We have an integrator who fits out packing halls and wants an automatic carton packing line for a customer's site. It has to make boxes from flat blanks, tape the bottom, load the packs and tape the top. One carton for now: 380 long, 320 wide, 310 high, three packs in each, up to 25 kg full. Packs are 250 x 120 x 300 high and arrive upright in single file, 250 side across, on a conveyor 700 mm above the floor. Their tops are only tucked shut. They may lie on their side in the carton. Sealed cartons leave at the other end onto his conveyor at 650 mm. He needs five a minute, and nobody wants to load blanks more often than every 25 minutes. Tape is 48 to 60 mm wide on 76 mm cores.

The hall is dry and upstairs: keep the whole line under 2.3 t, inside 11.5 x 5.3 m with doors open, and below a duct at 2.3 m. There's 380 V three-phase, 6 kW at most, and air at 5 bar. The integrator puts up the outer fence and wants a two-channel stop circuit. The customer will change cartons some day, 180 to 350 wide and 150 to 310 high. Loose change parts are fine then, but the taping stations must adjust by hand.

We'd build about 30 a year, at a middling price: it must be dependable, not fancy. You know our shop: sheet metal and welded frames, plus bought automation parts. There's no money for moulds or castings, and we can't machine a frame once it's welded.

The designer's answer:

**Getting 25 kg into a box**

Five cartons a minute gives me 12 s for each, and the loading station will use most of it. Three packs of 120 make a row of 360, against 374 inside a carton with 3 mm walls. That is tight, and the tops can't be trusted to hold a pack.

The obvious loader is a gantry that lifts the row in from above. It would fit under the duct. But it has to grip the sides of 25 kg, carry that on two moving axes, and never let go. The alternative is to lay the empty carton on its side, slide the row in over a sill, and stand the carton up again. The sill carries the packs, so at a friction of 0.4 the push is only 25 x 9.81 x 0.4 = 98 N. Lying packs are allowed. I take the side loader.

So there are two parallel lanes, 1,330 apart: packs on one, cartons on the other. Two belts bring the packs to a servo-driven chain collator, which gathers them against an end stop. The row's back face must travel 688 mm to stop 6 mm short of the carton's floor. With 12 mm of clearance at the start, that makes a stroke of 700. A 40 bore cylinder gives 1,257 mm² x 0.5 MPa = 628 N. Four 20 mm rods guide it. At full reach they need 30 + 700 ahead of the guide plate's back and 80 in the bushes; they are 812 long. As plain cantilevers they droop a little over 1 mm, and the pusher's face clears the sill by 8.

Two swinging plates hold the side flaps open and leave about 367 for the 360 row. Their heels press the lower flap under the sill's edge, and a finger lifts the upper one.

The tipper is three arms that lie between the conveyor rollers. Rollers of 50 at a pitch of 100 leave 50 mm gaps, and the tines are 25 wide, 10 below the roller tops. At the start of the loaded return the carton's centre is 305 mm from the pivot: 245 N x 0.305 = 75 N m. The cradle, about 13.5 kg at 0.15 m, adds 20. A 63 bore cylinder pulls 2,803 mm² x 0.5 = 1,402 N on a lever of 124 mm, or 174 N m. A 50 bore would give 102 against a need of 95, which leaves too little for friction and a quick start, so it is out. The lever stays within 2 mm at both ends of the 90 degrees. Blocking valves hold the cradle if the air is dumped.

The frame round all this is welded from 80 x 80 x 3 tube. The pull twists the tipper's floor rail by 1,402 N x 0.352 m = 494 N m, a shear of 14 MPa, so strength is not a worry. The wide faces take hinges, switches and stands directly.

**From flat blank to taped bottom**

A blank is 700 x 630 and 6 to 7 mm thick when flat. The feed travels 1,084 mm, so the magazine holds 155 to 180. A full stack weighs about 80 kg and slides with some 320 N. The stepper and a Tr20 x 4 screw are rated at 500.

Eight cups take each blank, four on a plate and four on a wing that swings 90 degrees to square it. The cup plate hangs on an arm 770 long, so its carriage runs on two 30 mm shafts with two ball bushes on each.

The bottom flaps give a small puzzle. The short ones must go up first and stay up while the long ones close over them, yet the long ones meet in the middle. I fold the short flaps with fingers 51 wide and pause the long ones at 50 degrees. The gap is then about 2 x 160 x (1 - sin 50°) = 75 mm, so the fingers can drop out. All four folders sink 175 mm to let the next blank in. They and their deck weigh about 28 kg, 275 N, on a guided cylinder of 402 N. That leaves 127 N for friction and for getting them moving.

**Closing the top**

Side belts carry the carton over one tape head and, later, between two. Top and bottom belts would cover the very seams I want to tape. Each side belt pulls 23 N m / 0.042 m = 548 N.

In the sealer a ski folds the front flap, a kicker the rear one, and two rods turn the long flaps in. The ski narrows to a tongue 24 wide, because it must hold the short flaps down while the long ones close round it.

Right-and-left-hand screws set the belts, 150 to 400 apart in the erector and 120 to 500 in the sealer. Two linked screws raise the sealer's head. Their lead angle is 4 degrees, so they hold without a brake. Two 68 N balancers carry the erector's hold-down plate and its beam, 14 kg together.

**What the shop asks of it**

At 30 lines a year almost everything we make is laser-cut and folded sheet, sawn tube or turned bar, and most of the steel is welded and powder coated. The skids and the ski, which rub on card, are stainless. Thin walls get rivet nuts. Because no frame is machined after welding, most fits are made at assembly: peeled shims at slide shafts and tape heads, slotted cheeks for belt tension, spherical eyes on the larger cylinders.

Nine drives use the same type of 200 W gear motor: two product belts, three roller sections, four side belts. A full product belt holds 17 packs, 142 kg, which drags with about 417 N at a friction of 0.3. The motor gives 23 / 0.043 = 535 N. Under a standing queue the belt rubs on both faces, 834 N, so the control must stop it whenever the packs stop; that interlock has to be settled before release. The collator holds nine packs up to its end stop. Its chains rub on the packs and on their strips, so at 0.25 it needs about 2 x 184 = 368 N; its servo gives 22 / 0.051 = 431 N. Rollers, bearings, cylinders, tape heads and controls are all bought.

Cables run in trays under the conveyors. The clamp's air tube goes round a tipper arm's hub and along the arm, so it bends instead of stretching. The sealer's motor leads hang in loops that follow the arms.

Packer, erector, sealer and conveyors are built apart and joined on site. The order in the packer is frame, collator, pusher, funnel, tipper, then the roller section over it, then cabinet and doors. Each roller has a sprung axle end; a driven one comes out alone once its cover and chains are off. The sealer's head is built on the bench and lowered between its columns.

**Against the brief**

- Five a minute: to be tested. Tip and return 3.0 s, push and return 3.5, next carton 500 mm at 178 mm/s 2.8, funnel 1.0, clamp 0.5. That is 10.8 s, or 5.6 a minute, with little left for sensors and valves. The erector's cycle still has to be added up the same way.
- 25 kg: met at the tipper, 95 N m needed and 174 there. The end cushions must still be tested with a full carton, which overruns in the second half of the swing.
- Refill every 25 minutes: met, 155 blanks last 31.
- Space: met. 10.17 x 4.23 m with doors shut, about 4.8 m wide with the end doors open, 2.08 m to the top of the pendant arm.
- 2.3 t: specified at 2.0 t; to be weighed.
- 6 kW: met. 2.55 kW of motors at 60 percent efficiency, plus 0.48 kW of 24 V supplies, is 4.7 kW.
- Air at 5 bar: met where the loads are, with 98 of 628 N at the pusher, 95 of 174 N m at the tipper and 275 of 402 N at the folders' lift.
- Heights of 700 and 650, and the tape: met; the first belt and the outfeed table stand on levelling feet.
- Later cartons: belts, hold-down and sealer head cover the range by hand; the head comes down 190 for a need of 160, and the hold-down travels 355 for 245. Cups, folders, funnel, end stop, tipper fence and magazine guides need change parts, which are not designed yet.
- Stop circuit: to be tested. Door switches and stop buttons have two channels, which cut the drives and dump the air; that both channels also stop the sealer's two motor starters is still to be proved. The bays where the conveyors pass, and the erector's magazine bay, are open and rely on the integrator's fence.
- Price: not costed.

design.py (build123d, millimetres) builds the pieces and their assembly, and ends with product, the parts list, where each made piece names the folder of its shop programs. Its other words: bodies: what moves as one, the first standing still; joins: how the copies of a body hold; joints: a tree, each at 0 in the pose drawn; after: joints that move first; holds_by: the pair that keeps a setting, or hand, or load; stops: copies that meet at the end of a range; loops: pins that close a linkage; couples: gears, screws, belts and cables; cables: drawn only; order: each copy with the way it comes from, and how far; show: about six seconds of the product at work; prop: only held or worked on; in_place: wound, tied or threaded where it sits; carries: the load of its use; yearly: how many are made in a year; spec: the ratings, loads, sizes and flows of such a product; drives: what moves each axis; tools: tool points with their payload. Part 1 of 12:

FILE: design.py
"""Automatic carton packing line: erector, side-loading packer, top sealer and their conveyors.
x crosses the line toward the magazine, y follows the flow; the origin lies under the packer's near left corner."""
import math

from build123d import *


def both(half, middle=0):
    return (middle - half, middle + half)


def polar(radius, degrees):
    return radius * math.cos(math.radians(degrees)), radius * math.sin(math.radians(degrees))


def spaced(count, pitch):
    return [(k - (count - 1) / 2) * pitch for k in range(count)]


X, Y, Z = Vector(1, 0, 0), Vector(0, 1, 0), Vector(0, 0, 1)

# ---- The two lanes
LANE_X, TABLE_Z = 2420, 650  # carton lane
BELT_X, BELT_Z = 1090, 700  # product lane
CARTON_W, CARTON_L, CARTON_H = 320, 380, 310  # the carton that the line is built for; it takes a row of three packs
# Side belts, hold-down and sealer head are set by hand. The change parts that other cartons need at cups, folders, funnel and tipper are left out

# ---- Shop standards
BEND_R = {1.5: 2, 2: 2.5, 3: 4, 4: 5, 8: 10}  # inside radius for each sheet thickness
CLEAR = {4: 4.5, 5: 5.5, 6: 6.6, 8: 9, 10: 11}  # clearance hole for each screw; all are set with medium thread lock
NUT_HOLE = {5: 7, 6: 9, 8: 11}  # for the rivet nut that a screw gets in a wall of 4 or less
RIVET_NUT = {5: (9.8, 5.5, 5.6), 6: (11.2, 6.5, 7.2), 8: (12.9, 8, 9)}  # as set: its depth, its thread's length, its neck's bore
WASHER_T = 2
EDGE_BREAK, MITRE_ROUND = 0.3, 0.2  # brushed off the cut edges of metal pieces that are too long for the tumbler, before welding and coating
FOOT_PLATE_T, FOOT_TOP = 12, 205  # tapped plate under a leg; top of a levelling foot's stud

# ---- Bought units
PITCH_06B, SPROCKET_TEETH, SPROCKET_TIP, SPROCKET_T = 9.525, 15, 49.7, 5.3  # chain 06B-1 to ISO 606
SPROCKET_R = PITCH_06B / 2 / math.sin(math.pi / SPROCKET_TEETH)
MOTOR_SQ, MOTOR_OFFSET, MOTOR_SHAFT, MOTOR_SHAFT_L = 104, 20, 15, 42  # 200 W gear motor, frame 104
MOTOR_HOLES = [(x, y - MOTOR_OFFSET) for x in (-42.5, 42.5) for y in (-42.5, 42.5)]
MOTOR_GLAND = (0, -95, -160)
KEY_FLOOR = 6.5  # key 6 x 6 to DIN 6885 in a 20 shaft
UNIT_BOLTS, UNIT_FLANGE, UNIT_H, UNIT_GRUB_Z = 90, 12, 33, 29.2  # oval flange unit to ISO 3228, size 204
# ISO 15552: bore -> cap square, length less stroke, cap length, screw square, thread, collar, collar height, rod, rod's stand-out, rod thread, its length
ISO_RAM = {32: (47, 94, 28, 32.5, 6, 30, 18, 12, 26, 10, 22), 40: (54, 105, 33, 38, 6, 35, 21, 16, 30, 12, 24), 63: (75, 121, 40, 56.5, 8, 45, 27, 20, 37, 16, 32)}
# Shoulder screws ISO 7379: shoulder, its length, thread, its length
TIPPER_SCREW, BIG_PIN, ROD_PIN, SMALL_PIN = (16, 25, 12, 18), (12, 16, 10, 16), (10, 16, 8, 10), (8, 16, 6, 11)
SHIM_T = 2
# Bore -> reach of the spherical rear eye MP6 behind the cap, of the rod eye ISO 8139 ahead of the rod's shoulder; their bore, width and head
RAM_EYES = {40: (25, 50, 12, 16, 32), 63: (32, 64, 16, 21, 42)}
MINI_STROKE, MINI_LEVER, MINI_SHUT = 80, 56, 227  # round cylinder 25 to ISO 6432: its lever for 90 degrees; eye to eye, drawn in
LUG_T, LUG_GAP, LUG_FLOAT = 10, 1.5, 0.45  # bushed lugs of the small pivots; mean gap between two of them; they rest at one end of their play
SHAFT_D, BUSH_H, BUSH_HOLES = 20, 21, [(x, y) for x in both(20) for y in both(35)]  # long housed ball bush 20
NUT_D, NUT_FLANGE, NUT_L, NUT_BOLTS, SCREW_LEAD, COLLAR_D = 28, 8, 25, 20, 4, 26  # flange nut and stop collars of a Tr20 x 4 screw
FEED = SCREW_LEAD / 360  # of a lead screw, for each degree
HINGE_AXIS, HINGE_T, HINGE_HOLES, DOOR_GAP = 7, 6, (19, 15), 3  # stop hinge 60 x 50

# ---- Packer frame and doors
PACKER_W, PACKER_D, POST, POST_WALL = 2900, 1300, 80, 3
POST_Z, POST_L = 108, 1690
FLOOR_Z, HEAD_Z, DOOR_Z = POST_Z + POST, POST_Z + POST_L - POST, POST_Z + POST_L / 2  # top of the floor rails; underside of the top rails
POST_XS, POST_YS = (POST / 2, PACKER_W - POST / 2), (POST / 2, PACKER_D - POST / 2)
MID_POST_X, MIDDLE_Y = 1335, PACKER_D / 2
PUSHER_X, PORTAL_X, TIPPER_RAM_X, TIPPER_X = 820, 1315, 1475, 2065  # what stands on the floor beams
CABINET_BOLT_XS = (200, 750)
FLOOR_BEAM_XS = (PUSHER_X, PORTAL_X, TIPPER_RAM_X, TIPPER_X)
DOOR_W, DOOR_H, DOOR_DEPTH, DOOR_T = 565, 1522, 20, 2
DOOR_HINGE_ZS = (-692, 0, 692)
WINDOW_W, WINDOW_H, WINDOW_R, PANE_LAP, PANE_T = 320, 850, 60, 30, 5
PANE_HOLES = [(x, z) for x in both(WINDOW_W / 2 + PANE_LAP / 2) for z in (-440, 0, 440)]
HANDLE_X, HANDLE_PITCH = DOOR_W - 50, 100
SWITCH_X, SWITCH_PITCH = DOOR_W - 60, 50  # door switches

# ---- Roller conveyors
ROLLER_D, ROLLER_PITCH, ROLLER_Z, AXLE_D = 50, 100, TABLE_Z - 25, 12
TRACK, CHANNEL_T, CHANNEL_ZS, CHANNEL_TOP, CHANNEL_FOOT = 325, 3, (535, 660), 55, 35  # half the width over the channels; their flanges
STRIP_T = 6  # the strip inside each channel that carries the axles
SECTION_L, MID_SECTION_L, LEG_INSET = 1000, 1600, 90
SECTION_YS = (MIDDLE_Y - (MID_SECTION_L + SECTION_L) / 2, MIDDLE_Y + (MID_SECTION_L + SECTION_L) / 2)
CHAIN_ROWS, HUB_D, SPRUNG = (279, 299), 32, 10  # from the lane's middle; the sprockets' hub; what each roller's sprung stub takes of its length
COVER_SCREW_YS = {SECTION_L: (-400, 0, 400), MID_SECTION_L: (-700, -200, 300, 700)}  # between the rollers
CHANNEL_HOLE_Z, BELT_HOLE_YS, RAIL_HOLES = 30, both(470), ([x for end in both(560) for x in both(15, end)], (22, 78))  # fixing holes for side guides and extensions
OIL_WINDOW, OIL_SCREWS = ((25, 85), (18, 128)), [(12, 40), (12, 106)]
DRIVE_DROP, DRIVE_X, DRIVE_BOX_L, DRIVE_BOX_Z = 156.5, 254, 260, 385  # the motor under two rollers, for a chain of 60 pitches
MID_DRIVE_Y = -100  # from the packer's middle
LEG_W, LEG_D, LEG_Z, RUNG_Z, RUNG = 40, 60, 105, 230, 40
GUSSET_W, GUSSET_H, GUSSET_PITCH, GUSSET_BOLTS = 130, 110, 100, (25, 80)
ROLLER_LEG_XS = both(TRACK - LEG_W / 2 - CHANNEL_T, LANE_X)
SHOE_PITCH, SHOE_T, STAND_RUNG_ZS = 80, 6, (270, 420)  # the light stands inside the packer
LINK_PITCH, LINK_ZS, LINK_T = 40, (22, 55), 6  # screws that join two sections
COMB_GAP = 300  # where the tipper passes the left channel
STOP_YS, STOP_STROKE, STOP_BASE_Z, STOP_BODY_H = (MIDDLE_Y - 300, MIDDLE_Y + 200), 50, 484, 88
EYE_YS, EYE_Z, EYE_BOLT, EYE_BOLT_Z = (235, 810), 800, 9, 55
TABLE_Y, TABLE_PITCH, TABLE_ROLLERS, TABLE_RUNG_ZS = 4980, 55, 18, (210, 435)  # outfeed table
TINE_YS = (-ROLLER_PITCH, 0, ROLLER_PITCH)

# ---- Tipper, drawn tipped; its sizes count from its pivot
TIPPER_Z, TIPPER_WALLS, TIPPER_SHAFT_D = 500, (-260, 295), 30  # inner faces of its two bearing stands
TINE, TINE_X, CRADLE_Z, CRADLE_REACH, FENCE_Z = 25, -140, 195, -450, 607  # the clamp's pad ends its stroke 3 into the carton's side
TIPPER_CRANK, TIPPER_CRANK_Y, TIPPER_RAM_Z, TIPPER_STROKE = polar(176.5, -33), -178, 250, 250  # the cylinder's cushioned ends stop it at 0 and 90 degrees
CLAMP_AT, CLAMP_STROKE, CLAMP_PAD_T, FENCE_T = (-210, -50), 50, 25, 8

# ---- Loading pusher and funnel
PUSH_Z, PUSH_STROKE, PUSH_ROD_L, PUSH_RODS = 870, 700, 812, [(y, z) for y in both(80) for z in both(60)]
STAND_TUBE, PUSH_POST_Y, PUSH_STAND_TOP, PLATE_T = 50, 175, 1070, 12
PUSH_FACE_W, PUSH_FACE_ZS, PUSH_FACE_DEPTH = 340, (708 - PUSH_Z, 110), 82  # its stroke leaves the row 6 from the carton's floor
BALL_FLANGE_BOLTS = 43  # oval flanged ball bush 20
PORTAL_POST_Y, PORTAL_TOP, SILL_XS, SHELF_XS, SILL_T = 215, 1180, (1290, 1442), (1420, 1575), 10
FUNNEL_X, FUNNEL_Y, FUNNEL_L, FUNNEL_H, FUNNEL_SWING, FUNNEL_TOE = 1370, 195, 162, 245, 90, 3.5  # drawn open, inside the carton's flaps; shut, they let the flaps swing clear
HEEL, HEEL_DROP, HEEL_SLOT = (70, 82), 11, (62, 98)  # each plate's heel presses the lower flap under the sill's edge; radii of its slot in the sill
LIFTER_Z = 1022  # the finger that swings up under the upper flap

# ---- Product belts and collator
BELT_HALF, BELT_W, BELT_T, DRUM_D, DRUM_HALF = 195, 350, 3, 80, 180  # half the width over the side channels
CROWN = 1  # each drum is this much thinner at its ends
BELT_YS, BELT_CENTRES, BELT_SHAFT_Z, BELT_ZS = (-3595, -1405), 2070, BELT_Z - BELT_T - DRUM_D / 2, (585, BELT_Z - BELT_T - 2)
CHEEK_T, CHEEK_END, CHEEK_HALF, CHEEK_BOLTS, CHEEK_SLOT = 10, 58, 38, (-110, -165), 7.2  # the bolted plates that carry each shaft, and tension it
CHAIN_X, DRIVE_AT = BELT_HALF + CHEEK_T + UNIT_H + 3, polar(23.5 * PITCH_06B, -122)  # chain of 62 pitches to the motor
CHEEK_HEEL, JACK_OUT, JACK_GAP = CHEEK_BOLTS[1] - 25, 7, 12  # a jack screw pushes each tail cheek's heel
MOTOR_RISE, MOTOR_PLATE_T, MOTOR_WINDOW, MOTOR_TAKE_UP = 15, 6, (both(60), (-80, 52)), 5  # each motor reaches through its cheek to a slotted plate, close to the chain
GUARD_YS, GUARD_ZS, GUARD_DEPTH = (-215, CHEEK_END), (-290, 45), 68
GUARD_POSTS = [(-190, -70), (35, -260)]
SHAFT_END, DRIVE_SHAFT_END = BELT_HALF + CHEEK_T + UNIT_H + 1, CHAIN_X + 22
BELT_STAND_YS, BELT_LEG_X, FOOT_BAR_L, FOOT_BAR_Z, BELT_FOOT_X, BELT_RUNG_Z = (-795, 705), 170, 500, 130, 225, 460
TIE_D, TIE_Z = 25, 170
BRACKET_YS, BRACKET_BOLT_ZS, GUIDE_Z, GUIDE_ROD_L, GUIDE_X, GUIDE_L = (-765, -40, 685), (612, 660), 765, 150, 130, 1750
GUIDE_FLARE = (20, 70)  # outward, and along
GAUGE_Y, GAUGE_POST_ZS, GAUGE_BAR_Z, GAUGE_BLOCK_Z, GAUGE_OUT = -165, (600, 1190), 1120, 640, 26  # the bridge over the first belt
PACK_W, PACK_T, PACK_H, PACK_YS, ROW = 250, 120, 300, (-4008, -3887), 3
DEAD_Z, DEAD_T, DEAD_BOLTS, DEAD_YS = BELT_Z - 5, 4, (45, 24), ((25, 95), (-84, 90))  # dead plates; y counts upstream from a tail shaft
PITCH_08B, WHEEL_TEETH, WHEEL_TIP, WHEEL_X, TOP_PLATE_W = 12.7, 25, 106.7, 80, 24  # the collator's chains
WHEEL_R = PITCH_08B / 2 / math.sin(math.pi / WHEEL_TEETH)
COLLATOR_HEAD_Y, COLLATOR_CENTRES, COLLATOR_SHAFT_Z, COLLATOR_ZS = 1580, 144.5 * PITCH_08B, 643, (535, 674)  # its tail shaft is 115 from the belt's drum, less than a pack
COLLATOR_Y, COLLATOR_LEG_XS = COLLATOR_HEAD_Y - COLLATOR_CENTRES / 2, both(150, BELT_X)
WEAR_XS, WEAR_YS, WEAR_L = [x for wheel in both(WHEEL_X) for x in both(28, wheel)], (-750, 0, 750), 1660
TAIL_KEYS = both(WHEEL_X, 9)  # the belts and the collator have the same shafts; drums are welded on, sprockets keyed
WEAR_SECTION, TRACK_YS = (12, BELT_Z - COLLATOR_ZS[1] - 2), [y + 20 for y in WEAR_YS]  # one strip lies under each chain, and one stands on either side
END_STOP_Y, END_STOP_BOLTS = MIDDLE_Y + ROW * PACK_T / 2, [(x, y) for x in both(155) for y in (22, 56)]  # the row gathers against it
FENCE_X, FENCE_Y, FENCE_POST_YS, FENCE_L, GREEN_ZS = -145, 60, both(120), 720, (750, 910)  # the green side guides
COUNT_EYE_AT, TAIL_CHEEK_END, TAIL_UNIT_TILT = (-85, 20), 40, 60
HEAD_KEYS, SERVO_HOLES = [*TAIL_KEYS, CHAIN_X + 9], [(x, y) for x in both(25) for y in both(25)]

# ---- Side belts of the erector and the sealer; y counts from each drive pulley
ERECTOR_HALF, SEALER_HALF, BED_T, BED_ZS = 330, 410, 4, (500, 680)  # half the width over each bed
ERECTOR_DRIVE_Y, SEALER_DRIVE_Y, ERECTOR_CENTRES, SEALER_CENTRES = -1260, 4240, 930, 1660
ERECTOR_GAPS, SEALER_GAPS = (150, 400), (120, 500)  # between the belts
ERECTOR_SPAN, SEALER_SPAN = (-1000, 80), (-1730, 140)  # base plates and covers
ERECTOR_HANGERS, SEALER_HANGERS = (-874, -874 + 59.5 * PITCH_06B), (-1290, -1290 + 119.5 * PITCH_06B)
PULLEY_D, PULLEY_ZS, SIDE_BELT_T, SIDE_BELT_W = 76, (700, 781), 4, 75
RIB_Z, RIB, RIB_GROOVE = 767, (10, 6, 6), (13, 9, 7)  # guide rib K10 inside each belt, and its groove: root width, tip width, depth
ARM_FACE = PULLEY_D / 2 + SIDE_BELT_T  # from a pulley's axis to the face that grips the carton
ARM_X, ARM_XS, ARM_Z, ARM_T, ARM_TOP = CARTON_W / 2 + ARM_FACE, (-38, 60), 686, 10, 800
ARM_MOTOR_Z, COUPLING_Z, ARM_SHAFT_ZS, ARM_KEY_ZS = 520, 540, (575, 795), (16, 186)
STEADY_Z, STEADY_PILLAR_Y, EYE_BOLT_L, EYE_BOLT_T, TAKE_UP_LUG_T = 783, 62, 90, 9, 8  # the drive shaft's upper bearing; the idler's take-up
COVER_POST_YS = both(350)  # screws in the tops of the sealer's covers
CROSS_Z, CROSS_DY, WIDTH_CHAIN_INSET, CRANK_STUB = 570, 35, 35, 30  # lead screws and guide shafts across each bed
TAPER_HALF, TAPER_L, TAPER_BOLTS, TAPER_ROLLER_YS, REEL_AT = 46, 400, [(y, 70) for y in both(150)], (-140, 140), (110, 370)
TIE, TIE_YS = 30, both(220)  # cross ties under a lower tape head
ERECTOR_TAPER_Y, SEALER_TAPER_Y, TOP_TAPER_Y = -1850, 3790, 3950

# ---- Sealer
SEALER_YS, BED_ROLLER_D, BED_PITCH, BED_FIRST_Y = (2490, 4440), 38, 60, 2530
BED_ROLLER_Z = TABLE_Z - BED_ROLLER_D / 2
SHORT_ROLLER_YS = [BED_FIRST_Y + k * BED_PITCH for k in range(18, 25)]  # beside the tape head
LONG_ROLLER_YS = [BED_FIRST_Y + k * BED_PITCH for k in range(32) if k not in (7, *range(18, 25), 26, 28, 29)]  # none where hangers and motors pass
ANGLE_W, ANGLE_Z, ANGLE_BOLT, ANGLE_BOLT_ZS, INNER_LEG, LEG_BOLT_ZS = 110, 150, 75, (530, 575), 50, (220, 380)
COLUMN_YS, COLUMN_D, BRIDGE_Z, COLUMN_FLOOR, COLUMN_TOP = (3610, 3740), 65, 1488, 676, 1558.5
LIFT_X, LIFT_Y, LIFT_ROD_Y, LIFT_TRAVEL, LIFT_CHAIN_Z = 46.25 * PITCH_06B, 3648, 3705, 190, 1515  # screws and rods in the columns
CUP_H, CUP_BOLTS, CUP_TURN, BRIDGE_BOLT_ZS, BRIDGE_PILLAR_X = 12, 23, 45, (1512, 1540), 300
CUP_HOLES = [polar(r, CUP_TURN) for r in both(CUP_BOLTS)]  # on the diagonal, where a driver clears the walls of column and bridge
HEAD_PLANE, HEAD_YS, HEAD_X, HEAD_ZS, HEAD_TIE_YS = TABLE_Z + CARTON_H, (3530, 4260), 350, (950, 1050), (3550, 3720, 4240)
BEAM_HALF, BEAM_FOOT_Z, BEAM_CREST, BEAM_SLOPE, BEAM_L = 50, HEAD_ZS[1] + RUNG, (2760, 1400), 13.5, 1000
KICKER_AT, KICKER_SWING, KICKER_STROKE = (2680, 1325), (-33, 35), 100
# From the kicker's pivot, at the end of its swing, where the foot lies flat on the rear flap
KICKER_PIN_AT, KICKER_REAR_AT, KICKER_SOLE, KICKER_FOOT_YS = polar(89, 298), (350, -112), HEAD_PLANE + 8 - KICKER_AT[1], (-50, 60)
BULKHEAD_Y = 45  # behind the cylinder's rear eye
HOOD_BOLT, SKI_BOLTS = (2692, 1365), [(3000, 1140), (3230, 1130)]
# The ski's nose reaches forward to the kicker's foot; behind it only a keel and a tongue stand between the long flaps
SKI_SOLE = [(2775, 1085), (2800, 1020), (2900, HEAD_PLANE + 5), (3250, HEAD_PLANE + 5)]
SKI_END, SKI_ZS = 3280, (1100, 1155)
HOOD_TOP = [(2326, 1136), (2302, 1190), (2344, 1298), (2387, 1330), (2680, 1392)]
PLOUGH_X, PLOUGH_SPLAY, PLOUGH_Z, PLOUGH_REACH = 85, 14, HEAD_PLANE + 38, polar(560, 171)  # the rods fold the long flaps 65 degrees; the rails' ramps shut them behind the ski
PLOUGH_PATH = [(0, 0, HEAD_ZS[1]), (0, 0, PLOUGH_Z), (0, PLOUGH_REACH[0], PLOUGH_Z + PLOUGH_REACH[1])]
SCREEN_Y, SCREEN_ZS, SCREEN_MID_Y, SCREEN_BOLT_YS, SCREEN_BOLT_ZS = 2630, (650, 1560), 3160, (2750, 3450), (800, 1400)
SCREEN_PANE_HOLES = [(y, z) for y in both((COLUMN_YS[0] - SCREEN_Y - RUNG) / 2) for z in (-380, 0, 380)]
SCREEN_HANDLE_Y = (SCREEN_Y + COLUMN_YS[0]) / 2 - SCREEN_MID_Y  # the left screen unscrews and lifts off by its handle instead of opening as a door
SWITCH_BOX_Y, SWITCH_BOX_Z, AIR_SET_Y = 3893, 606, 3380
KICKER_VALVE_Y, KICKER_EYE_Y, EYE_TAB_L = 3220, 2990, 70  # the eye on the left arm sees the carton's front, and fires the kicker

# ---- Erector frame
ERECTOR_XS, ERECTOR_POST_YS, ERECTOR_ZS, BOX_W, BOX_H = (2040, 2905), (-3415, -2230, -1390), (110, 1390), 50, 100  # its box section is 50 x 100
ERECTOR_IN = (ERECTOR_XS[0] + BOX_W, ERECTOR_XS[1] - BOX_W)
BAYS = [(a + BOX_H / 2, b - BOX_H / 2) for a, b in zip(ERECTOR_POST_YS, ERECTOR_POST_YS[1:])]  # between the posts
CASTOR_XS, CASTOR_YS, CASTOR_HOLES, CASTOR_D, CASTOR_TRAIL = (2270, 2815), (-3600, -1670), [(x, y) for x in both(30) for y in both(36)], 75, 25
NEAR_HINGE_ZS, SIDE_HINGE_ZS, SIDE_DOOR_ZS, SIDE_PANE_T, SIDE_SWITCH_Z = (235, 745, 1255), (745, 1255), (430, 1385), 6, 1050
GRAB_Y, GRAB_ZS, PANEL_ZS, PANEL_BOLT_ZS, PANEL_LAP = 620, (560, 1080), (600, 1140), (630, 1110), 22
BED_BOLT_X, HOLD_DOWN_Z, HOLD_DOWN_YS, HOLD_DOWN_HALF, HOLD_DOWN_XS = ERECTOR_HALF - 21, 1005, (-2566, -1500), 200, both(120)
HOLD_DOWN_BEAM_AT, HOLD_DOWN_RANGE, HOLD_DOWN_KNOB, HOLD_DOWN_SHOE_T = (-2222, 1062), (-157, 198), 30, 20
HOLD_DOWN_SET = TABLE_Z + CARTON_H + CARTON_W / 2 + 3 - HOLD_DOWN_Z
BALANCER_XS, BALANCER_BOLT, BALANCER_DROP = both(138), 50, 18  # two spring balancers carry its 14 kg
SKID_YS, SKID_NOSE, SKID_BOLT_Y, SKID_BOLT_ZS = (TAPER_L / 2 + 2, 490), (50, 15), 215, (608, 630)
# ---- Its two slides, the cups and the bottom folders
SLIDE_STROKES, SLIDE_HALF, SLIDE_HOME, SLIDE_BASE, RODLESS_Z = (500, 700), 75, 80, 70, 30
SLIDE_LS, SLIDER_HOLES = [stroke + 2 * SLIDE_HOME for stroke in SLIDE_STROKES], [(x, y) for x in both(20) for y in both(30)]
PICK_SHAFT_D, PICK_SHAFT_L, PICK_BUSH_YS, PICK_CARRIAGE_T = 30, 760, (-12, 118), 10  # two bushes on each shaft take the long arm's moment
PICK_BUSH_HOLES = [(x, y) for x in both(29) for y in both(29)]  # housed ball bush SC30
FORMING_Y, PICK_Z, PADDLE_SLIDE_Z, PADDLE_Z, CUP_L = -2650, 860, 540, 676, 52
BLANK_X, BLANK_YS, BLANK_ZS = 2755, (FORMING_Y - CARTON_L / 2 - CARTON_W, FORMING_Y + CARTON_L / 2), (TABLE_Z - CARTON_W / 2, TABLE_Z + CARTON_H + CARTON_W / 2)  # the first flat blank
CUP_X, CUP_YS, CUP_ZS, CUP_BAR = LANE_X - CARTON_W / 2, both(110), (-90, 50), 50  # heights count from the pick arm
PICK_ARM_L, PADDLE_L = FORMING_Y + CUP_YS[1] + CUP_BAR / 2 - BAYS[0][0] - SLIDE_BASE - PICK_CARRIAGE_T, 2 * PORTAL_POST_Y - STAND_TUBE  # the paddle is the same bar as the funnel sill's bearer
WING_AT = (CUP_X, FORMING_Y - CARTON_L / 2)  # on the blank's crease; its knuckles stand above the blank
WING_PIN, WING_LUG_ZS, WING_CUP_YS, WING_MAST_YS = polar(MINI_LEVER, 135), (340, 450), (-240, -90), (-72, -25)  # from the wing's pivot
WING_REAR = (WING_PIN[0], WING_PIN[1] + MINI_SHUT)
FOLDER_Z, FOLDER_OUT, FOLDER_RISE, FOLDER_PIN, FOLDER_REAR, DECK_Z = 620, 40, 27, polar(MINI_LEVER, 12), (-112.3, -245.7), 294
FOLDER_HALVES, FOLDER_PAUSE = (14, 14, 48, 48), 50  # the short flaps' folders are fingers, which drop out between the long flaps while those pause at this angle
FOLDER_LIFT, LIFT_BODY_H, DECK_ARM, YOKE_HALF = 175, 235, 70, 28  # the folders sink while a blank passes and opens
YOKE_Z = ERECTOR_ZS[0] + LIFT_BODY_H + 12 + FOLDER_LIFT
# ---- Magazine
MAGAZINE_Z, MAGAZINE_LEG_X, MAGAZINE_BAR_XS, MAGAZINE_YS, MAGAZINE_FOOT_Z, MAGAZINE_BOLT_ZS = 400, 3380, (2990, 3330), (-3390, -2205), 62, (220, 290)
RAIL_X, RAIL_L, RAIL_YS, RAIL_ZS, RAIL_BOLT_XS = 2770, 1260, (-3230, -2290), (525, 635), (-500, 0, 500)
FINGER_YS, RUNNER_W, RUNNER_T, BLANK_LAP = (BLANK_YS[0] + 110, BLANK_YS[1] - 100), 40, 15, 7  # lips and fingers lap the blank's edges, which bend past them
FEED_L, FEED_Y, FEED_SHAFT_DY, FEED_Z, FOLLOWER_X, FOLLOWER_RANGE = 1280, -2375, -64, 503, 3510, (-712, 372)  # it brings the last blank to the lips
SLEEVE_XS, SLEEVE_D, FOLLOWER_POST_Y, FOLLOWER_POST_L, TOE_L = (-10, 150), 32, -240, 690, 320
RUNNER_YS, FOLLOWER_FOOT = (FINGER_YS[0], FEED_Y + FOLLOWER_POST_Y), BLANK_ZS[0] + 3 - FEED_Z  # the follower's post stands on a runner, and glides on its plug
FEED_JOURNAL, FEED_COUPLING, FEED_MOTOR_AT = (-65, -45), (-89, -47), -96  # along the screw
STEPPER_HOLES = [(x, y) for x in both(23.57) for y in both(23.57)]  # NEMA 23

# ---- Cabinets: width, depth, height; sizes count from the front bottom corner on the lock's side
PACKER_CABINET, ERECTOR_CABINET = (790, 240, 1512), (ERECTOR_XS[1] - ERECTOR_XS[0], 265, 1270)
CABINET_LIP, CABINET_FLOOR_T, CABINET_TIE_ZS, CABLE_SLOT = 35, 6, (190, 1090), (110, 85)  # the slot's width and distance from the back
GLAND_AT = (135, 160)  # in the packer cabinet's floor
SLOT_LS, ENTRY_RIM, ENTRY_T, PACKER_ROOF_T = (450, 315), 16, 10, 8  # each floor's slot is shut by an entry plate; the roof that carries the pendant
BOX_BOLTS, RAIL_STOP_AT, BELT_STOP_AT = both(42), (-560, 75), (-400, 640)  # stop stations at the magazine's end and on the first belt
AIR_COCK_X, AIR_COCK_AT, CABINET_STOP_AT, SWITCH_SHAFT_DEPTH = 590, (200, 300), (200, 800), 45  # on the packer's floor rail; in the erector cabinet's sides
CABINET_SEAM_Z, CABINET_SCREWS_AT = 470, (both(50, 120), both(30, 915))  # the seam and the four screws in the erector cabinet's magazine side
BEAM_SCREW_YS = both(35)  # capped fixing points in the long side beams
PACKER_VENT, ERECTOR_VENT = (120, 145, 100), (160, 145, 146)  # size, distance from the front and from the end
PACKER_HINGE_PITCH, ERECTOR_HINGE_PITCH, LOCK_PITCH = 690, 505, 44
PACKER_LOCKS, ERECTOR_LOCKS = [(60, 772)], [(44, 243), (44, 1016)]  # from the door's free edge, and up
CHASSIS_W, CHASSIS_H, CHASSIS_RISE, CHASSIS_Z, ROW_W = 520, 1000, 20, 130, 432  # what the cabinets hold
ROW_ZS, VALVE_AT, AIR_SET_AT, EARTH_INSET = (880, 660, 440), (80, 150), (-140, 190), 85
ROWS = [("Main switch", "Breaker", "Breaker", "Power supply", "Safety relay", "Contactor", "Contactor", "Network switch"),
        ("PLC", "IO module", "IO module", "Safety relay", "Terminals", "Terminals"), ("Inverter",) * 5 + ("Servo drive",),
        ("Main switch", "Breaker", "Power supply", "Safety relay", "Contactor", "PLC"), ("Terminals", "Inverter", "Inverter", "Stepper drive", "Network switch", "Terminals", "Terminals")]
MODULES = {"Main switch": (72, 90, 70), "Breaker": (54, 85, 70), "Power supply": (72, 125, 115), "Safety relay": (36, 100, 115), "Contactor": (54, 78, 86), "Network switch": (36, 115, 70),
           "PLC": (144, 90, 83), "IO module": (54, 90, 83), "Terminals": (72, 52, 44), "Inverter": (72, 128, 120), "Servo drive": (72, 160, 160), "Stepper drive": (36, 118, 76)}
# ---- Pendant
PENDANT_AT, PENDANT_RISE, PENDANT_REACH, PENDANT_BOX, PENDANT_DROP, PENDANT_BOLTS = (765, 1140), 336, 750, (210, 374, 430), 375, 45
SCREEN_AT, BUTTONS_AT = (0, -135), [(y, -330) for y in both(85)]

# ---- Cables and air tubes are tied under the frames, and lie in trays under the conveyors between them
POWER, SIGNAL, MAINS, WIRE, EARTH = (8, "grey rubber"), (5, "black rubber"), (12, "black rubber"), (4, "#27408b plastic"), (4, "#9ab520 plastic")
AIR, HOSE, SENSOR, ROPE = (6, "#3a78c8 plastic"), (10, "#3a78c8 plastic"), (3, "black rubber"), (1.5, "bright steel")
TRUNK_Y, TRUNK_PITCH, LOOM_Z, TIED_Z, GUARD_LOOM = 1000, 14, 7, 90, 92
TRAY_W, TRAY_H, TRAY_Z, BELT_TRAY_YS = 60, 35, BELT_RUNG_Z + RUNG / 2, (-1000, 860)
TRAY_XS = (BELT_X - 115, ROLLER_LEG_XS[0] + (LEG_W + TRAY_W) / 2)


# ======== Places
def at(point, way=Z, side=None):
    """The place at point whose z runs along way and whose x runs along side."""
    way = Vector(way)
    return Plane(Vector(point), x_dir=side or (Y if abs(way.X) > 0.9 else X), z_dir=way).location


def each(points, way=Z, side=None):
    return [at(point, way, side) for point in points]


def on(frames, places):
    """Every place of places, in every frame of frames."""
    listed = lambda v: [v] if isinstance(v, Location) else v
    return [frame * place for frame in listed(frames) for place in listed(places)]


def under(screws, grip):
    """The rivet nuts of screws that clamp so thick a part."""
    return on(screws, Pos(0, 0, -grip))


def behind(screws, grip):
    """The nuts of screws that pass so thick a stack."""
    return on(screws, at((0, 0, -grip), -Z))


def ends(middles, way, length):
    """Both ends of tubes that lie along an axis, with z pointing out."""
    return on(middles, [at(way * side * length / 2, way * side) for side in (-1, 1)])


def grid(xs, ys, zs):
    listed = lambda v: v if isinstance(v, (list, tuple, range)) else [v]
    return [(x, y, z) for x in listed(xs) for y in listed(ys) for z in listed(zs)]


def spot(frame, *point):
    """Where a point of a frame lies."""
    return (frame * Pos(*point)).position


def aim(frame, way):
    return spot(frame, *way) - frame.position


def within(frame, point):
    """A point as a frame sees it."""
    return spot(frame.inverse(), *point)


def ram(rear, pin, axis):
    """Places of a pivoted cylinder's body and rod, from its two eyes and the way of their pins."""
    way = (Vector(pin) - Vector(rear)).normalized()
    return at(rear, way, axis), at(pin, way, axis)


# ======== Features, used inside BuildPart
CUT = Mode.SUBTRACT
BASE = (Align.CENTER, Align.CENTER, Align.MIN)


def across(way, level=0):
    """The sketch plane across an axis: y and z across X, x and z across Y, x and y across Z."""
    return Plane.YZ.offset(level) if way == X else Plane.XZ.offset(-level) if way == Y else Plane.XY.offset(level)


def block(xs, ys, zs, mode=Mode.ADD):
    with Locations((min(xs), min(ys), min(zs))):
        Box(*(max(v) - min(v) for v in (xs, ys, zs)), align=Align.MIN, mode=mode)


def pegs(d, points, way, length, mode=Mode.ADD):
    with Locations(*each(points, way)):
        Cylinder(d / 2, length, align=BASE, mode=mode)


def holes(d, points, way, depth):
    pegs(d, points, way, depth, CUT)


def hexagon(flats, level, height, mode=Mode.ADD):
    with BuildSketch(Plane.XY.offset(level), mode=Mode.PRIVATE) as section:
        RegularPolygon(flats / 2, 6, major_radius=False)
    extrude(section.sketch, amount=height, mode=mode)


def outline(corners, way, levels, r=0, mode=Mode.ADD):
    """A polygon across an axis, with corners rounded to r, extruded between two levels."""
    with BuildSketch(across(way, min(levels)), mode=Mode.PRIVATE) as section:
        with BuildLine():
            Polyline(*corners, close=True)
        make_face()
        if r:
            fillet(section.vertices(), r)
    extrude(section.sketch, amount=max(levels) - min(levels), dir=way, mode=mode)


def slab(us, vs, way, levels, r=0, mode=Mode.ADD):
    outline([(us[0], vs[0]), (us[1], vs[0]), (us[1], vs[1]), (us[0], vs[1])], way, levels, r, mode)


def slots(width, centres, way, levels, mode=CUT):
    """Round-ended slots across an axis, each between two centres."""
    with BuildSketch(across(way, min(levels)), mode=Mode.PRIVATE) as section:
        for a, b in centres:
            SlotCenterPoint(((a[0] + b[0]) / 2, (a[1] + b[1]) / 2), b, width)
    extrude(section.sketch, amount=max(levels) - min(levels), dir=way, mode=mode)


def tube(w, h, wall, length, way, start=0):
    """Cold-formed box section about an axis."""
    with BuildSketch(across(way, start), mode=Mode.PRIVATE) as section:
        RectangleRounded(w, h, 1.5 * wall)
        RectangleRounded(w - 2 * wall, h - 2 * wall, 0.5 * wall, mode=CUT)
    extrude(section.sketch, amount=length, dir=way)


def fold(path, t, way, levels):
    """Sheet folded along a path across an axis; the metal lies on the path's left."""
    points = [Vector(*p) for p in path]
    lefts = [Z.cross(b - a).normalized() for a, b in zip(points, points[1:])]
    shifts = [lefts[0], *((m + n) / (1 + m.dot(n)) for m, n in zip(lefts, lefts[1:])), lefts[-1]]
    backs = [p + s * t for p, s in zip(points, shifts)]
    with BuildSketch(across(way, min(levels)), mode=Mode.PRIVATE) as section:
        with BuildLine():
            Polyline(*points, *backs[::-1], close=True)
        make_face()
        for face, back, m, n in zip(points[1:], backs[1:], lefts, lefts[1:]):
            inside, outside = (back, face) if m.cross(n).Z > 0 else (face, back)
            fillet(section.vertices().sort_by_distance(inside)[0], BEND_R[t])
            fillet(section.vertices().sort_by_distance(outside)[0], BEND_R[t] + t)
    extrude(section.sketch, amount=max(levels) - min(levels), dir=way)


def pan(xs, zs, depth, t):
    """A panel whose face lies on y = 0, with four flanges toward +y and relieved corners."""
    relief = BEND_R[t] + t + 1
    fold([(xs[0], depth), (xs[0], 0), (xs[1], 0), (xs[1], depth)], t, Z, (zs[0] + relief, zs[1] - relief))
    fold([(depth, zs[1]), (0, zs[1]), (0, zs[0]), (depth, zs[0])], t, X, (xs[0] + relief, xs[1] - relief))


def break_edges(sheet, open_holes=()):
    """Breaks the outline and the cut-outs of a piece of sheet, and its holes of the sizes given, on both faces."""
    if EDGE_BREAK:
        rims = {face: set(face.edges()) for face in sheet.faces()}
        skin = list(sheet.faces().group_by(SortBy.AREA, tol_digits=1)[-1])
        for face in skin:  # on round each bend
            skin += [other for other in rims if other not in skin and any(face.normal_at(e @ 0.5).dot(other.normal_at(e @ 0.5)) > 0.999 for e in rims[face] & rims[other])]
        cut = [edge for edge in sheet.edges() if sum(edge in rims[face] for face in skin) == 1]
        chamfer([edge for edge in cut if not edge.is_closed or round(2 * edge.radius, 1) in open_holes], EDGE_BREAK)


def break_ends(bar, mitred=False):
    """Breaks the sawn ends of a bar, and of a tube inside and out."""
    if EDGE_BREAK:
        size = bar.part.bounding_box().size
        length = max((Axis.X, Axis.Y, Axis.Z), key=lambda axis: size.dot(axis.direction))
        faces = bar.faces().filter_by(GeomType.PLANE).sort_by(length)
        dress, width = (fillet, MITRE_ROUND) if mitred else (chamfer, EDGE_BREAK)
        dress(faces[0].edges() + faces[-1].edges(), width)


def lathe(profile, mode=Mode.ADD):
    """A closed half section of (diameter, z), revolved about z."""
    with BuildSketch(Plane.XZ, mode=Mode.PRIVATE) as section:
        with BuildLine():
            Polyline(*[(d / 2, z) for d, z in profile], close=True)
        make_face()
    revolve(section.sketch, Axis.Z, mode=mode)


def stepped(steps, lead=0.5):
    """A shaft along z from (diameter, length) steps, with a lead-in at each end."""
    profile, z = [], 0
    for d, length in steps:
        profile += [(d, z), (d, z := z + length)]
    first, last = steps[0][0], steps[-1][0]
    lathe([(0, 0), (first - 2 * lead, 0), (first, lead), *profile[1:-1], (last, z - lead), (last - 2 * lead, z), (0, z)])


def racetrack(centres, radius, levels, mode=Mode.ADD):
    """What a belt of that radius encloses round equal wheels at two or more centres."""
    with BuildSketch(Plane.XY.offset(levels[0]), mode=Mode.PRIVATE) as section:
        if len(centres) == 2:
            SlotCenterPoint(tuple((a + b) / 2 for a, b in zip(*centres)), centres[1], 2 * radius)
        else:
            Polygon(*centres, align=None)
            offset(amount=radius)
    extrude(section.sketch, amount=levels[1] - levels[0], dir=Z, mode=mode)
    return section.sketch


def teeth(level, count=SPROCKET_TEETH, pitch=PITCH_06B, tip=SPROCKET_TIP, t=SPROCKET_T):
    # A sprocket's toothed disc about z; each gap is one arc
    with BuildSketch(Plane.XY.offset(level - t / 2), mode=Mode.PRIVATE) as disc:
        Circle(tip / 2)
        with PolarLocations(pitch / 2 / math.sin(math.pi / count) + 0.06 * pitch, count):
            Circle(0.4 * pitch, mode=CUT)
    extrude(disc.sketch, amount=t)


def chain(centres, radius=SPROCKET_R, pitch=PITCH_06B, tip=SPROCKET_TIP):
    # A roller chain round equal sprockets, as one band with its links marked
    path = racetrack(centres, radius + 0.43 * pitch, both(0.6 * pitch)).wire()
    racetrack(centres, radius - 0.43 * pitch, both(pitch), CUT)
    racetrack(centres, tip / 2, both(0.3 * pitch), CUT)
    count = round(path.length / pitch / 2.2)
    with Locations(*[at(path @ (k / count) + Z * 0.6 * pitch, Z, path % (k / count)) for k in range(count)]):
        Box(0.8 * pitch, 0.8 * pitch, 0.6 * pitch, mode=CUT)


def ram_body(bore, stroke, front):
    """An ISO 15552 barrel with its caps; the front cap's face lies at z = front and the ports face +y."""
    side, body, cap, _, _, collar, collar_h, rod, *_ = ISO_RAM[bore]
    rear = front - body - stroke
    slab(both(side / 2 - 1.5), both(side / 2 - 1.5), Z, (rear, front), side / 8)
    for end in (rear, front - cap):
        slab(both(side / 2), both(side / 2), Z, (end, end + cap), side / 10)
        pegs(12, [(0, side / 2, end + cap / 2)], Y, 12)  # flow control with push-in fitting
        pegs(6, [(side / 2 - 2, 0, end + cap + 15 if end == rear else end - 35)], Z, 20)  # reed switch
    pegs(collar, [(0, 0, front)], Z, collar_h)
    holes(bore, [(0, 0, rear + cap)], Z, body + stroke - 2 * cap)
    holes(rod + 0.2, [(0, 0, front - cap)], Z, cap + collar_h)


def ram_rod(bore, stroke, shoulder):
    """Its piston and rod, with the rod's shoulder at z = shoulder."""
    _, body, cap, _, _, _, _, rod, out, *_ = ISO_RAM[bore]
    rear = shoulder - out - body - stroke + cap
    pegs(bore - 0.2, [(0, 0, rear)], Z, body - 2 * cap)
    pegs(rod, [(0, 0, rear)], Z, shoulder - rear)


def eye(bore, width, outside, reach):
    """A pivot eye about x at the origin, for a shoulder screw, on a neck that reaches along z."""
    half = width / 2 - 0.1
    pegs(outside, [(-half, 0, 0)], X, 2 * half)
    block(both(half), both(0.3 * outside), (0, reach))
    holes(bore + 0.05, [(-half, 0, 0)], X, 2 * half)


def tapped(d, points, way, depth, pitch=None, male=False):
    """Thread entries of a bought unit."""
    pitch = pitch or {4: 0.7, 5: 0.8, 6: 1, 8: 1.25, 10: 1.5, 12: 1.75, 16: 2}[d]
    return [{"male": male, "d": d, "pitch": pitch, "from": list(p), "to": list(Vector(p) + way * depth)} for p in points]


def ram_holes(bore, level):
    return grid(both(ISO_RAM[bore][3] / 2), both(ISO_RAM[bore][3] / 2), level)


def rivet_thread(d):
    depth, thread, _ = RIVET_NUT[d]
    return tapped(d, [(0, 0, thread - depth)], -Z, thread)


def shaft_threads(length):
    return tapped(8, [(0, 0, 0)], Z, 20) + tapped(8, [(0, 0, length)], -Z, 20)


def keyseats(levels):
    """Seats for 6 x 6 x 20 keys on the +x side of a 20 shaft along z."""
    slots(6, [((0, z - 7), (0, z + 7)) for z in levels], X, (KEY_FLOOR, SHAFT_D))


def nut_seat(centre, way, side, depth):
    """The bore and the two tapped holes for a lead screw's flange nut."""
    holes(NUT_D + 0.4, [centre], way, depth)
    holes(5, [Vector(centre) + side * k for k in both(NUT_BOLTS)], way, depth)


def unit_seat(centre, way, side, depth, bolt=10):
    """The clearance hole and the two bolt holes for an oval flange unit."""
    holes(30, [centre], way, depth)
    holes(bolt, [Vector(centre) + side * k for k in both(UNIT_BOLTS / 2)], way, depth)


def flat(points, level):
    return [(x, y, level) for x, y in points]


def keyseat_plan(levels):
    """Width and runs of a shaft's keyseats, for the mill."""
    return 6, [(KEY_FLOOR, z - 7, z + 7, SHAFT_D / 2) for z in levels]


def cover_screw_ys(span):
    return spaced(3, (span[1] - span[0]) / 2 - 50)


def bed_side(half_length, middle, side, hangers, taper_y):
    """A bed's side channel, with its outer face on x = 0; its y counts from the drive pulley."""
    low, high = BED_ZS
    fold([(-34 * side, low), (0, low), (0, high), (-30 * side, high)][::side], BED_T, Y, both(half_length, middle))
    for y in hangers:
        unit_seat((0, y + CROSS_DY, CROSS_Z), -X * side, Z, BED_T, CLEAR[10])
        holes(CLEAR[8], [(0, y - CROSS_DY, CROSS_Z)], -X * side, BED_T)
    holes(CLEAR[6], grid(-22 * side, [taper_y + dy for dy in TIE_YS], low), Z, BED_T)


def vent_holes(size):
    return [(x, y) for x in both(size / 2 - 8) for y in both(size / 2 - 8)]


def entry_holes(slot):
    return [(x, y) for x in both(slot / 2 - 30) for y in both((CABLE_SLOT[0] + ENTRY_RIM) / 2)]


def chassis_bolts(x, y, z):
    return grid(both(CHASSIS_W / 2 + 13, x), y, (z + 40, z + CHASSIS_H - 40))


# ======== Standard parts
def make_cap_screw(d, length):  # ISO 4762
    head, key = {4: (7, 3), 5: (8.5, 4), 6: (10, 5), 8: (13, 6), 10: (16, 8)}[d]
    with BuildPart() as screw:
        lathe([(0, -length), (d - 1.2, -length), (d, 0.6 - length), (d, 0), (head, 0), (head, 0.9 * d), (head - 0.2 * d, d), (0, d)])
        hexagon(key, d, -0.55 * d, CUT)
    return screw.part


def make_button_screw(d, length):  # ISO 7380
    head, high, key = {5: (9.5, 2.75, 3), 6: (10.5, 3.3, 4), 8: (14, 4.4, 5)}[d]
    with BuildPart() as screw:
        lathe([(0, -length), (d - 1.2, -length), (d, 0.6 - length), (d, 0), (head, 0), (head, 0.15 * high), (0.8 * head, 0.65 * high), (0.52 * head, high), (0, high)])
        hexagon(key, high, -0.6 * high, CUT)
    return screw.part


def make_set_screw(d, length):  # ISO 4026
    with BuildPart() as screw:
        lathe([(0, -length), (d - 1.2, -length), (d, 0.6 - length), (d, 0), (0, 0)])
        hexagon(d / 2, 0, -0.5 * d, CUT)
    return screw.part


def make_hexagon_screw(d, length):  # ISO 4017
    flats, high = {6: (10, 4), 8: (13, 5.3)}[d]
    with BuildPart() as screw:
        lathe([(0, -length), (d - 1.2, -length), (d, 0.6 - length), (d, 0), (0, 0)])
        hexagon(flats, 0, high)
    return screw.part


def make_washer(bore, outside, t):
    with BuildPart() as washer:
        lathe([(bore, 0), (outside, 0), (outside, t), (bore, t)])
    return washer.part


def make_nut(d):  # ISO 4032
    flats, high = {5: (8, 4.7), 6: (10, 5.2), 8: (13, 6.8), 10: (16, 8.4), 16: (24, 14.8)}[d]
    with BuildPart() as nut:
        hexagon(flats, 0, high)
        holes(d, [(0, 0, 0)], Z, high)
    return nut.part


def make_rivet_nut(d):  # as set, flush with the wall; its sunk head and the collar that folds behind the wall are left out
    depth, thread, neck = RIVET_NUT[d]
    with BuildPart() as nut:
        lathe([(neck, 0), (NUT_HOLE[d], 0), (NUT_HOLE[d], -depth), (d, -depth), (d, thread - depth), (neck, thread - depth)])
    return nut.part


def make_tube_plug(w, h, wall):  # z points out of the tube; its ribs are drawn pressed flat
    with BuildPart() as plug:
        slab(both(w / 2), both(h / 2), Z, (0, 3), 1.5 * wall)
        tube(w - 2 * wall, h - 2 * wall, 1.5, 12, Z, -12)
    return plug.part


def make_pivot_screw(pin):
    d, length, thread, thread_l = pin
    with BuildPart() as screw:
        lathe([(0, -thread_l), (thread, -thread_l), (thread, 0), (d - 0.03, 0), (d - 0.03, length), (d + 5.5, length), (d + 5.5, length + 0.7 * d), (0, length + 0.7 * d)])
        hexagon(d / 2, length + 0.7 * d, -0.4 * d, CUT)
    return screw.part


def make_levelling_foot():
    with BuildPart() as foot:
        lathe([(0, 0), (85, 0), (85, 10), (76, 15), (34, 26), (16, 26), (16, FOOT_TOP - 1), (14, FOOT_TOP), (0, FOOT_TOP)])
        hexagon(24, 26, 9)
    return foot.part


def make_gear_motor():
    with BuildPart() as case:
        slab(both(MOTOR_SQ / 2), both(MOTOR_SQ / 2, -MOTOR_OFFSET), Z, (-84, 0), 8)  # gearhead and motor flange
        pegs(98, [(0, -MOTOR_OFFSET, -84)], -Z, 100)
        pegs(MOTOR_SQ, [(0, -MOTOR_OFFSET, -184)], -Z, 38)  # fan cowl
        slab(both(30), (-108, -60), Z, (MOTOR_GLAND[2], -95), 5)  # terminal box
        holes(8, flat(MOTOR_HOLES, 0), -Z, 20)
        holes(MOTOR_SHAFT + 0.05, [(0, 0, 0)], -Z, 50)
        holes(50.2, [(0, 0, -20)], -Z, 12)
    return case.part


def make_gear_motor_shaft():
    with BuildPart() as shaft:
        pegs(MOTOR_SHAFT, [(0, 0, -49.9)], Z, MOTOR_SHAFT_L + 49.9)
        pegs(50, [(0, 0, -20.05)], -Z, 11.9)  # last wheel of the gearhead
        block((0, MOTOR_SHAFT / 2 + 2), both(2.5), (MOTOR_SHAFT_L - 28, MOTOR_SHAFT_L - 3))  # key 5 x 5
    return shaft.part


def make_sprocket(bore, key):
    with BuildPart() as sprocket:
        teeth(0)
        pegs(34, [(0, 0, 0)], Z, 22)
        holes(bore + 0.02, [(0, 0, -3)], Z, 25)
        block((0, bore / 2 + key / 2 - 0.2), both(key / 2 + 0.01), (-3, 22), CUT)
        holes(6, [(0, 0, 12.5)], Y, 17)
    return sprocket.part


def make_flange_unit():
    with BuildPart() as housing:
        outline([(-66, 0), (0, -34), (66, 0), (0, 34)], Z, (0, UNIT_FLANGE), 9)
        pegs(23, grid(both(UNIT_BOLTS / 2), 0, 0), Z, UNIT_FLANGE)
        lathe([(0, 0), (60, 0), (60, UNIT_FLANGE), (55, 25.5), (0, 25.5)])
        lathe([(0, 0), (40, 0), (40, 6.5), (28.3, 6.5), (28.3, 12), (34.1, 12), (34.1, 18), (28.3, 18), (28.3, 23.5), (44, 23.5), (44, 26), (0, 26)], CUT)
        holes(12, grid(both(UNIT_BOLTS / 2), 0, 0), Z, UNIT_FLANGE)
    return housing.part


def make_flange_unit_ring():  # the inner ring with its balls
    with BuildPart() as ring:
        lathe([(20, 2), (28.2, 2), (28.2, 12.05), (34, 12.05), (34, 17.95), (28.2, 17.95), (28.2, UNIT_H), (20, UNIT_H)])
        holes(6, [(0, 0, UNIT_GRUB_Z)], Y, 15)
    return ring.part


def make_ball_bush():
    with BuildPart() as bush:
        outline([(-27, 0), (27, 0), (27, 35), (14, 35), (11, 41), (-11, 41), (-14, 35), (-27, 35)], Y, both(48))
        holes(SHAFT_D + 0.04, [(0, -48, BUSH_H)], Y, 96)
        holes(6, flat(BUSH_HOLES, 0), Z, 12)
    return bush.part

def make_hinge_leaf():
    with BuildPart() as leaf:
        slab((-30, -HINGE_AXIS - 0.5), both(25), Y, (-HINGE_T, 0), 3)
        for z in (-25, 12.6):
            pegs(13, [(0, -HINGE_AXIS, z)], Z, 12.4)
            block((-12, 0), (-HINGE_T, 0), (z, z + 12.4))
            block((-4, HINGE_AXIS - HINGE_T), (-18, -HINGE_AXIS), (z, z + 12.4))  # stop lug
        block((-4, HINGE_AXIS), (-18, -11), (25.1, 28))  # meets the open door
        block((-4, 0), (-18, -11), (24, 26))
        pegs(6, [(0, -HINGE_AXIS, -25)], Z, 50)
        holes(CLEAR[5], grid(-HINGE_HOLES[0], 0, both(HINGE_HOLES[1])), -Y, HINGE_T)
    return leaf.part


def make_hinge_flap():
    with BuildPart() as flap:
        slab((HINGE_AXIS + 0.5, 30), both(25), Y, (-HINGE_T, 0), 3)
        pegs(13, [(0, -HINGE_AXIS, -12.5)], Z, 25)
        block((0, 12), (-HINGE_T, 0), both(12.5))
        holes(6.1, [(0, -HINGE_AXIS, -12.5)], Z, 25)
        holes(CLEAR[5], grid(HINGE_HOLES[0], 0, both(HINGE_HOLES[1])), -Y, HINGE_T)
    return flap.part


def make_pivot_cylinder(bore, stroke):
    reach, _, *sizes = RAM_EYES[bore]
    with BuildPart() as body:
        ram_body(bore, stroke, reach + ISO_RAM[bore][1] + stroke)
        eye(*sizes, reach)
    return body.part


def make_pivot_cylinder_rod(bore, stroke):
    _, reach, *sizes = RAM_EYES[bore]
    with BuildPart() as rod:
        ram_rod(bore, stroke, -reach)
        eye(*sizes, -reach)
    return rod.part


def make_flanged_cylinder(bore, stroke):
    with BuildPart() as body:
        ram_body(bore, stroke, 0)
        holes(6, ram_holes(bore, 0), -Z, 16)
    return body.part


def make_flanged_cylinder_rod(bore, stroke):
    with BuildPart() as rod:
        ram_rod(bore, stroke, 0)
        pegs(ISO_RAM[bore][9], [(0, 0, 0)], Z, ISO_RAM[bore][10])
    return rod.part


def make_round_cylinder():
    front = 76 + MINI_STROKE
    with BuildPart() as body:
        lathe([(0, 13), (30, 13), (30, 29), (26.5, 29), (26.5, front - 17), (30, front - 17), (30, front), (22, front), (22, front + 22), (10.2, front + 22), (10.2, front - 17), (25, front - 17), (25, 29), (0, 29)])
        pegs(10, grid(0, -14, (21, front - 8)), -Y, 12)  # flow controls
        eye(*SMALL_PIN[:2], 20, 13)
    return body.part


def make_round_cylinder_rod():
    rear = 29 - MINI_SHUT
    with BuildPart() as rod:
        lathe([(0, rear), (24.8, rear), (24.8, rear + 30), (10, rear + 30), (10, -43), (0, -43)])
        eye(ROD_PIN[0], 14, 28, -43)
    return rod.part


def make_pivot_bush():
    with BuildPart() as bush:
        lathe([(8.04, LUG_GAP - 1), (15, LUG_GAP - 1), (15, LUG_GAP), (10.02, LUG_GAP), (10.02, LUG_GAP + 9), (8.04, LUG_GAP + 9)])
    return bush.part
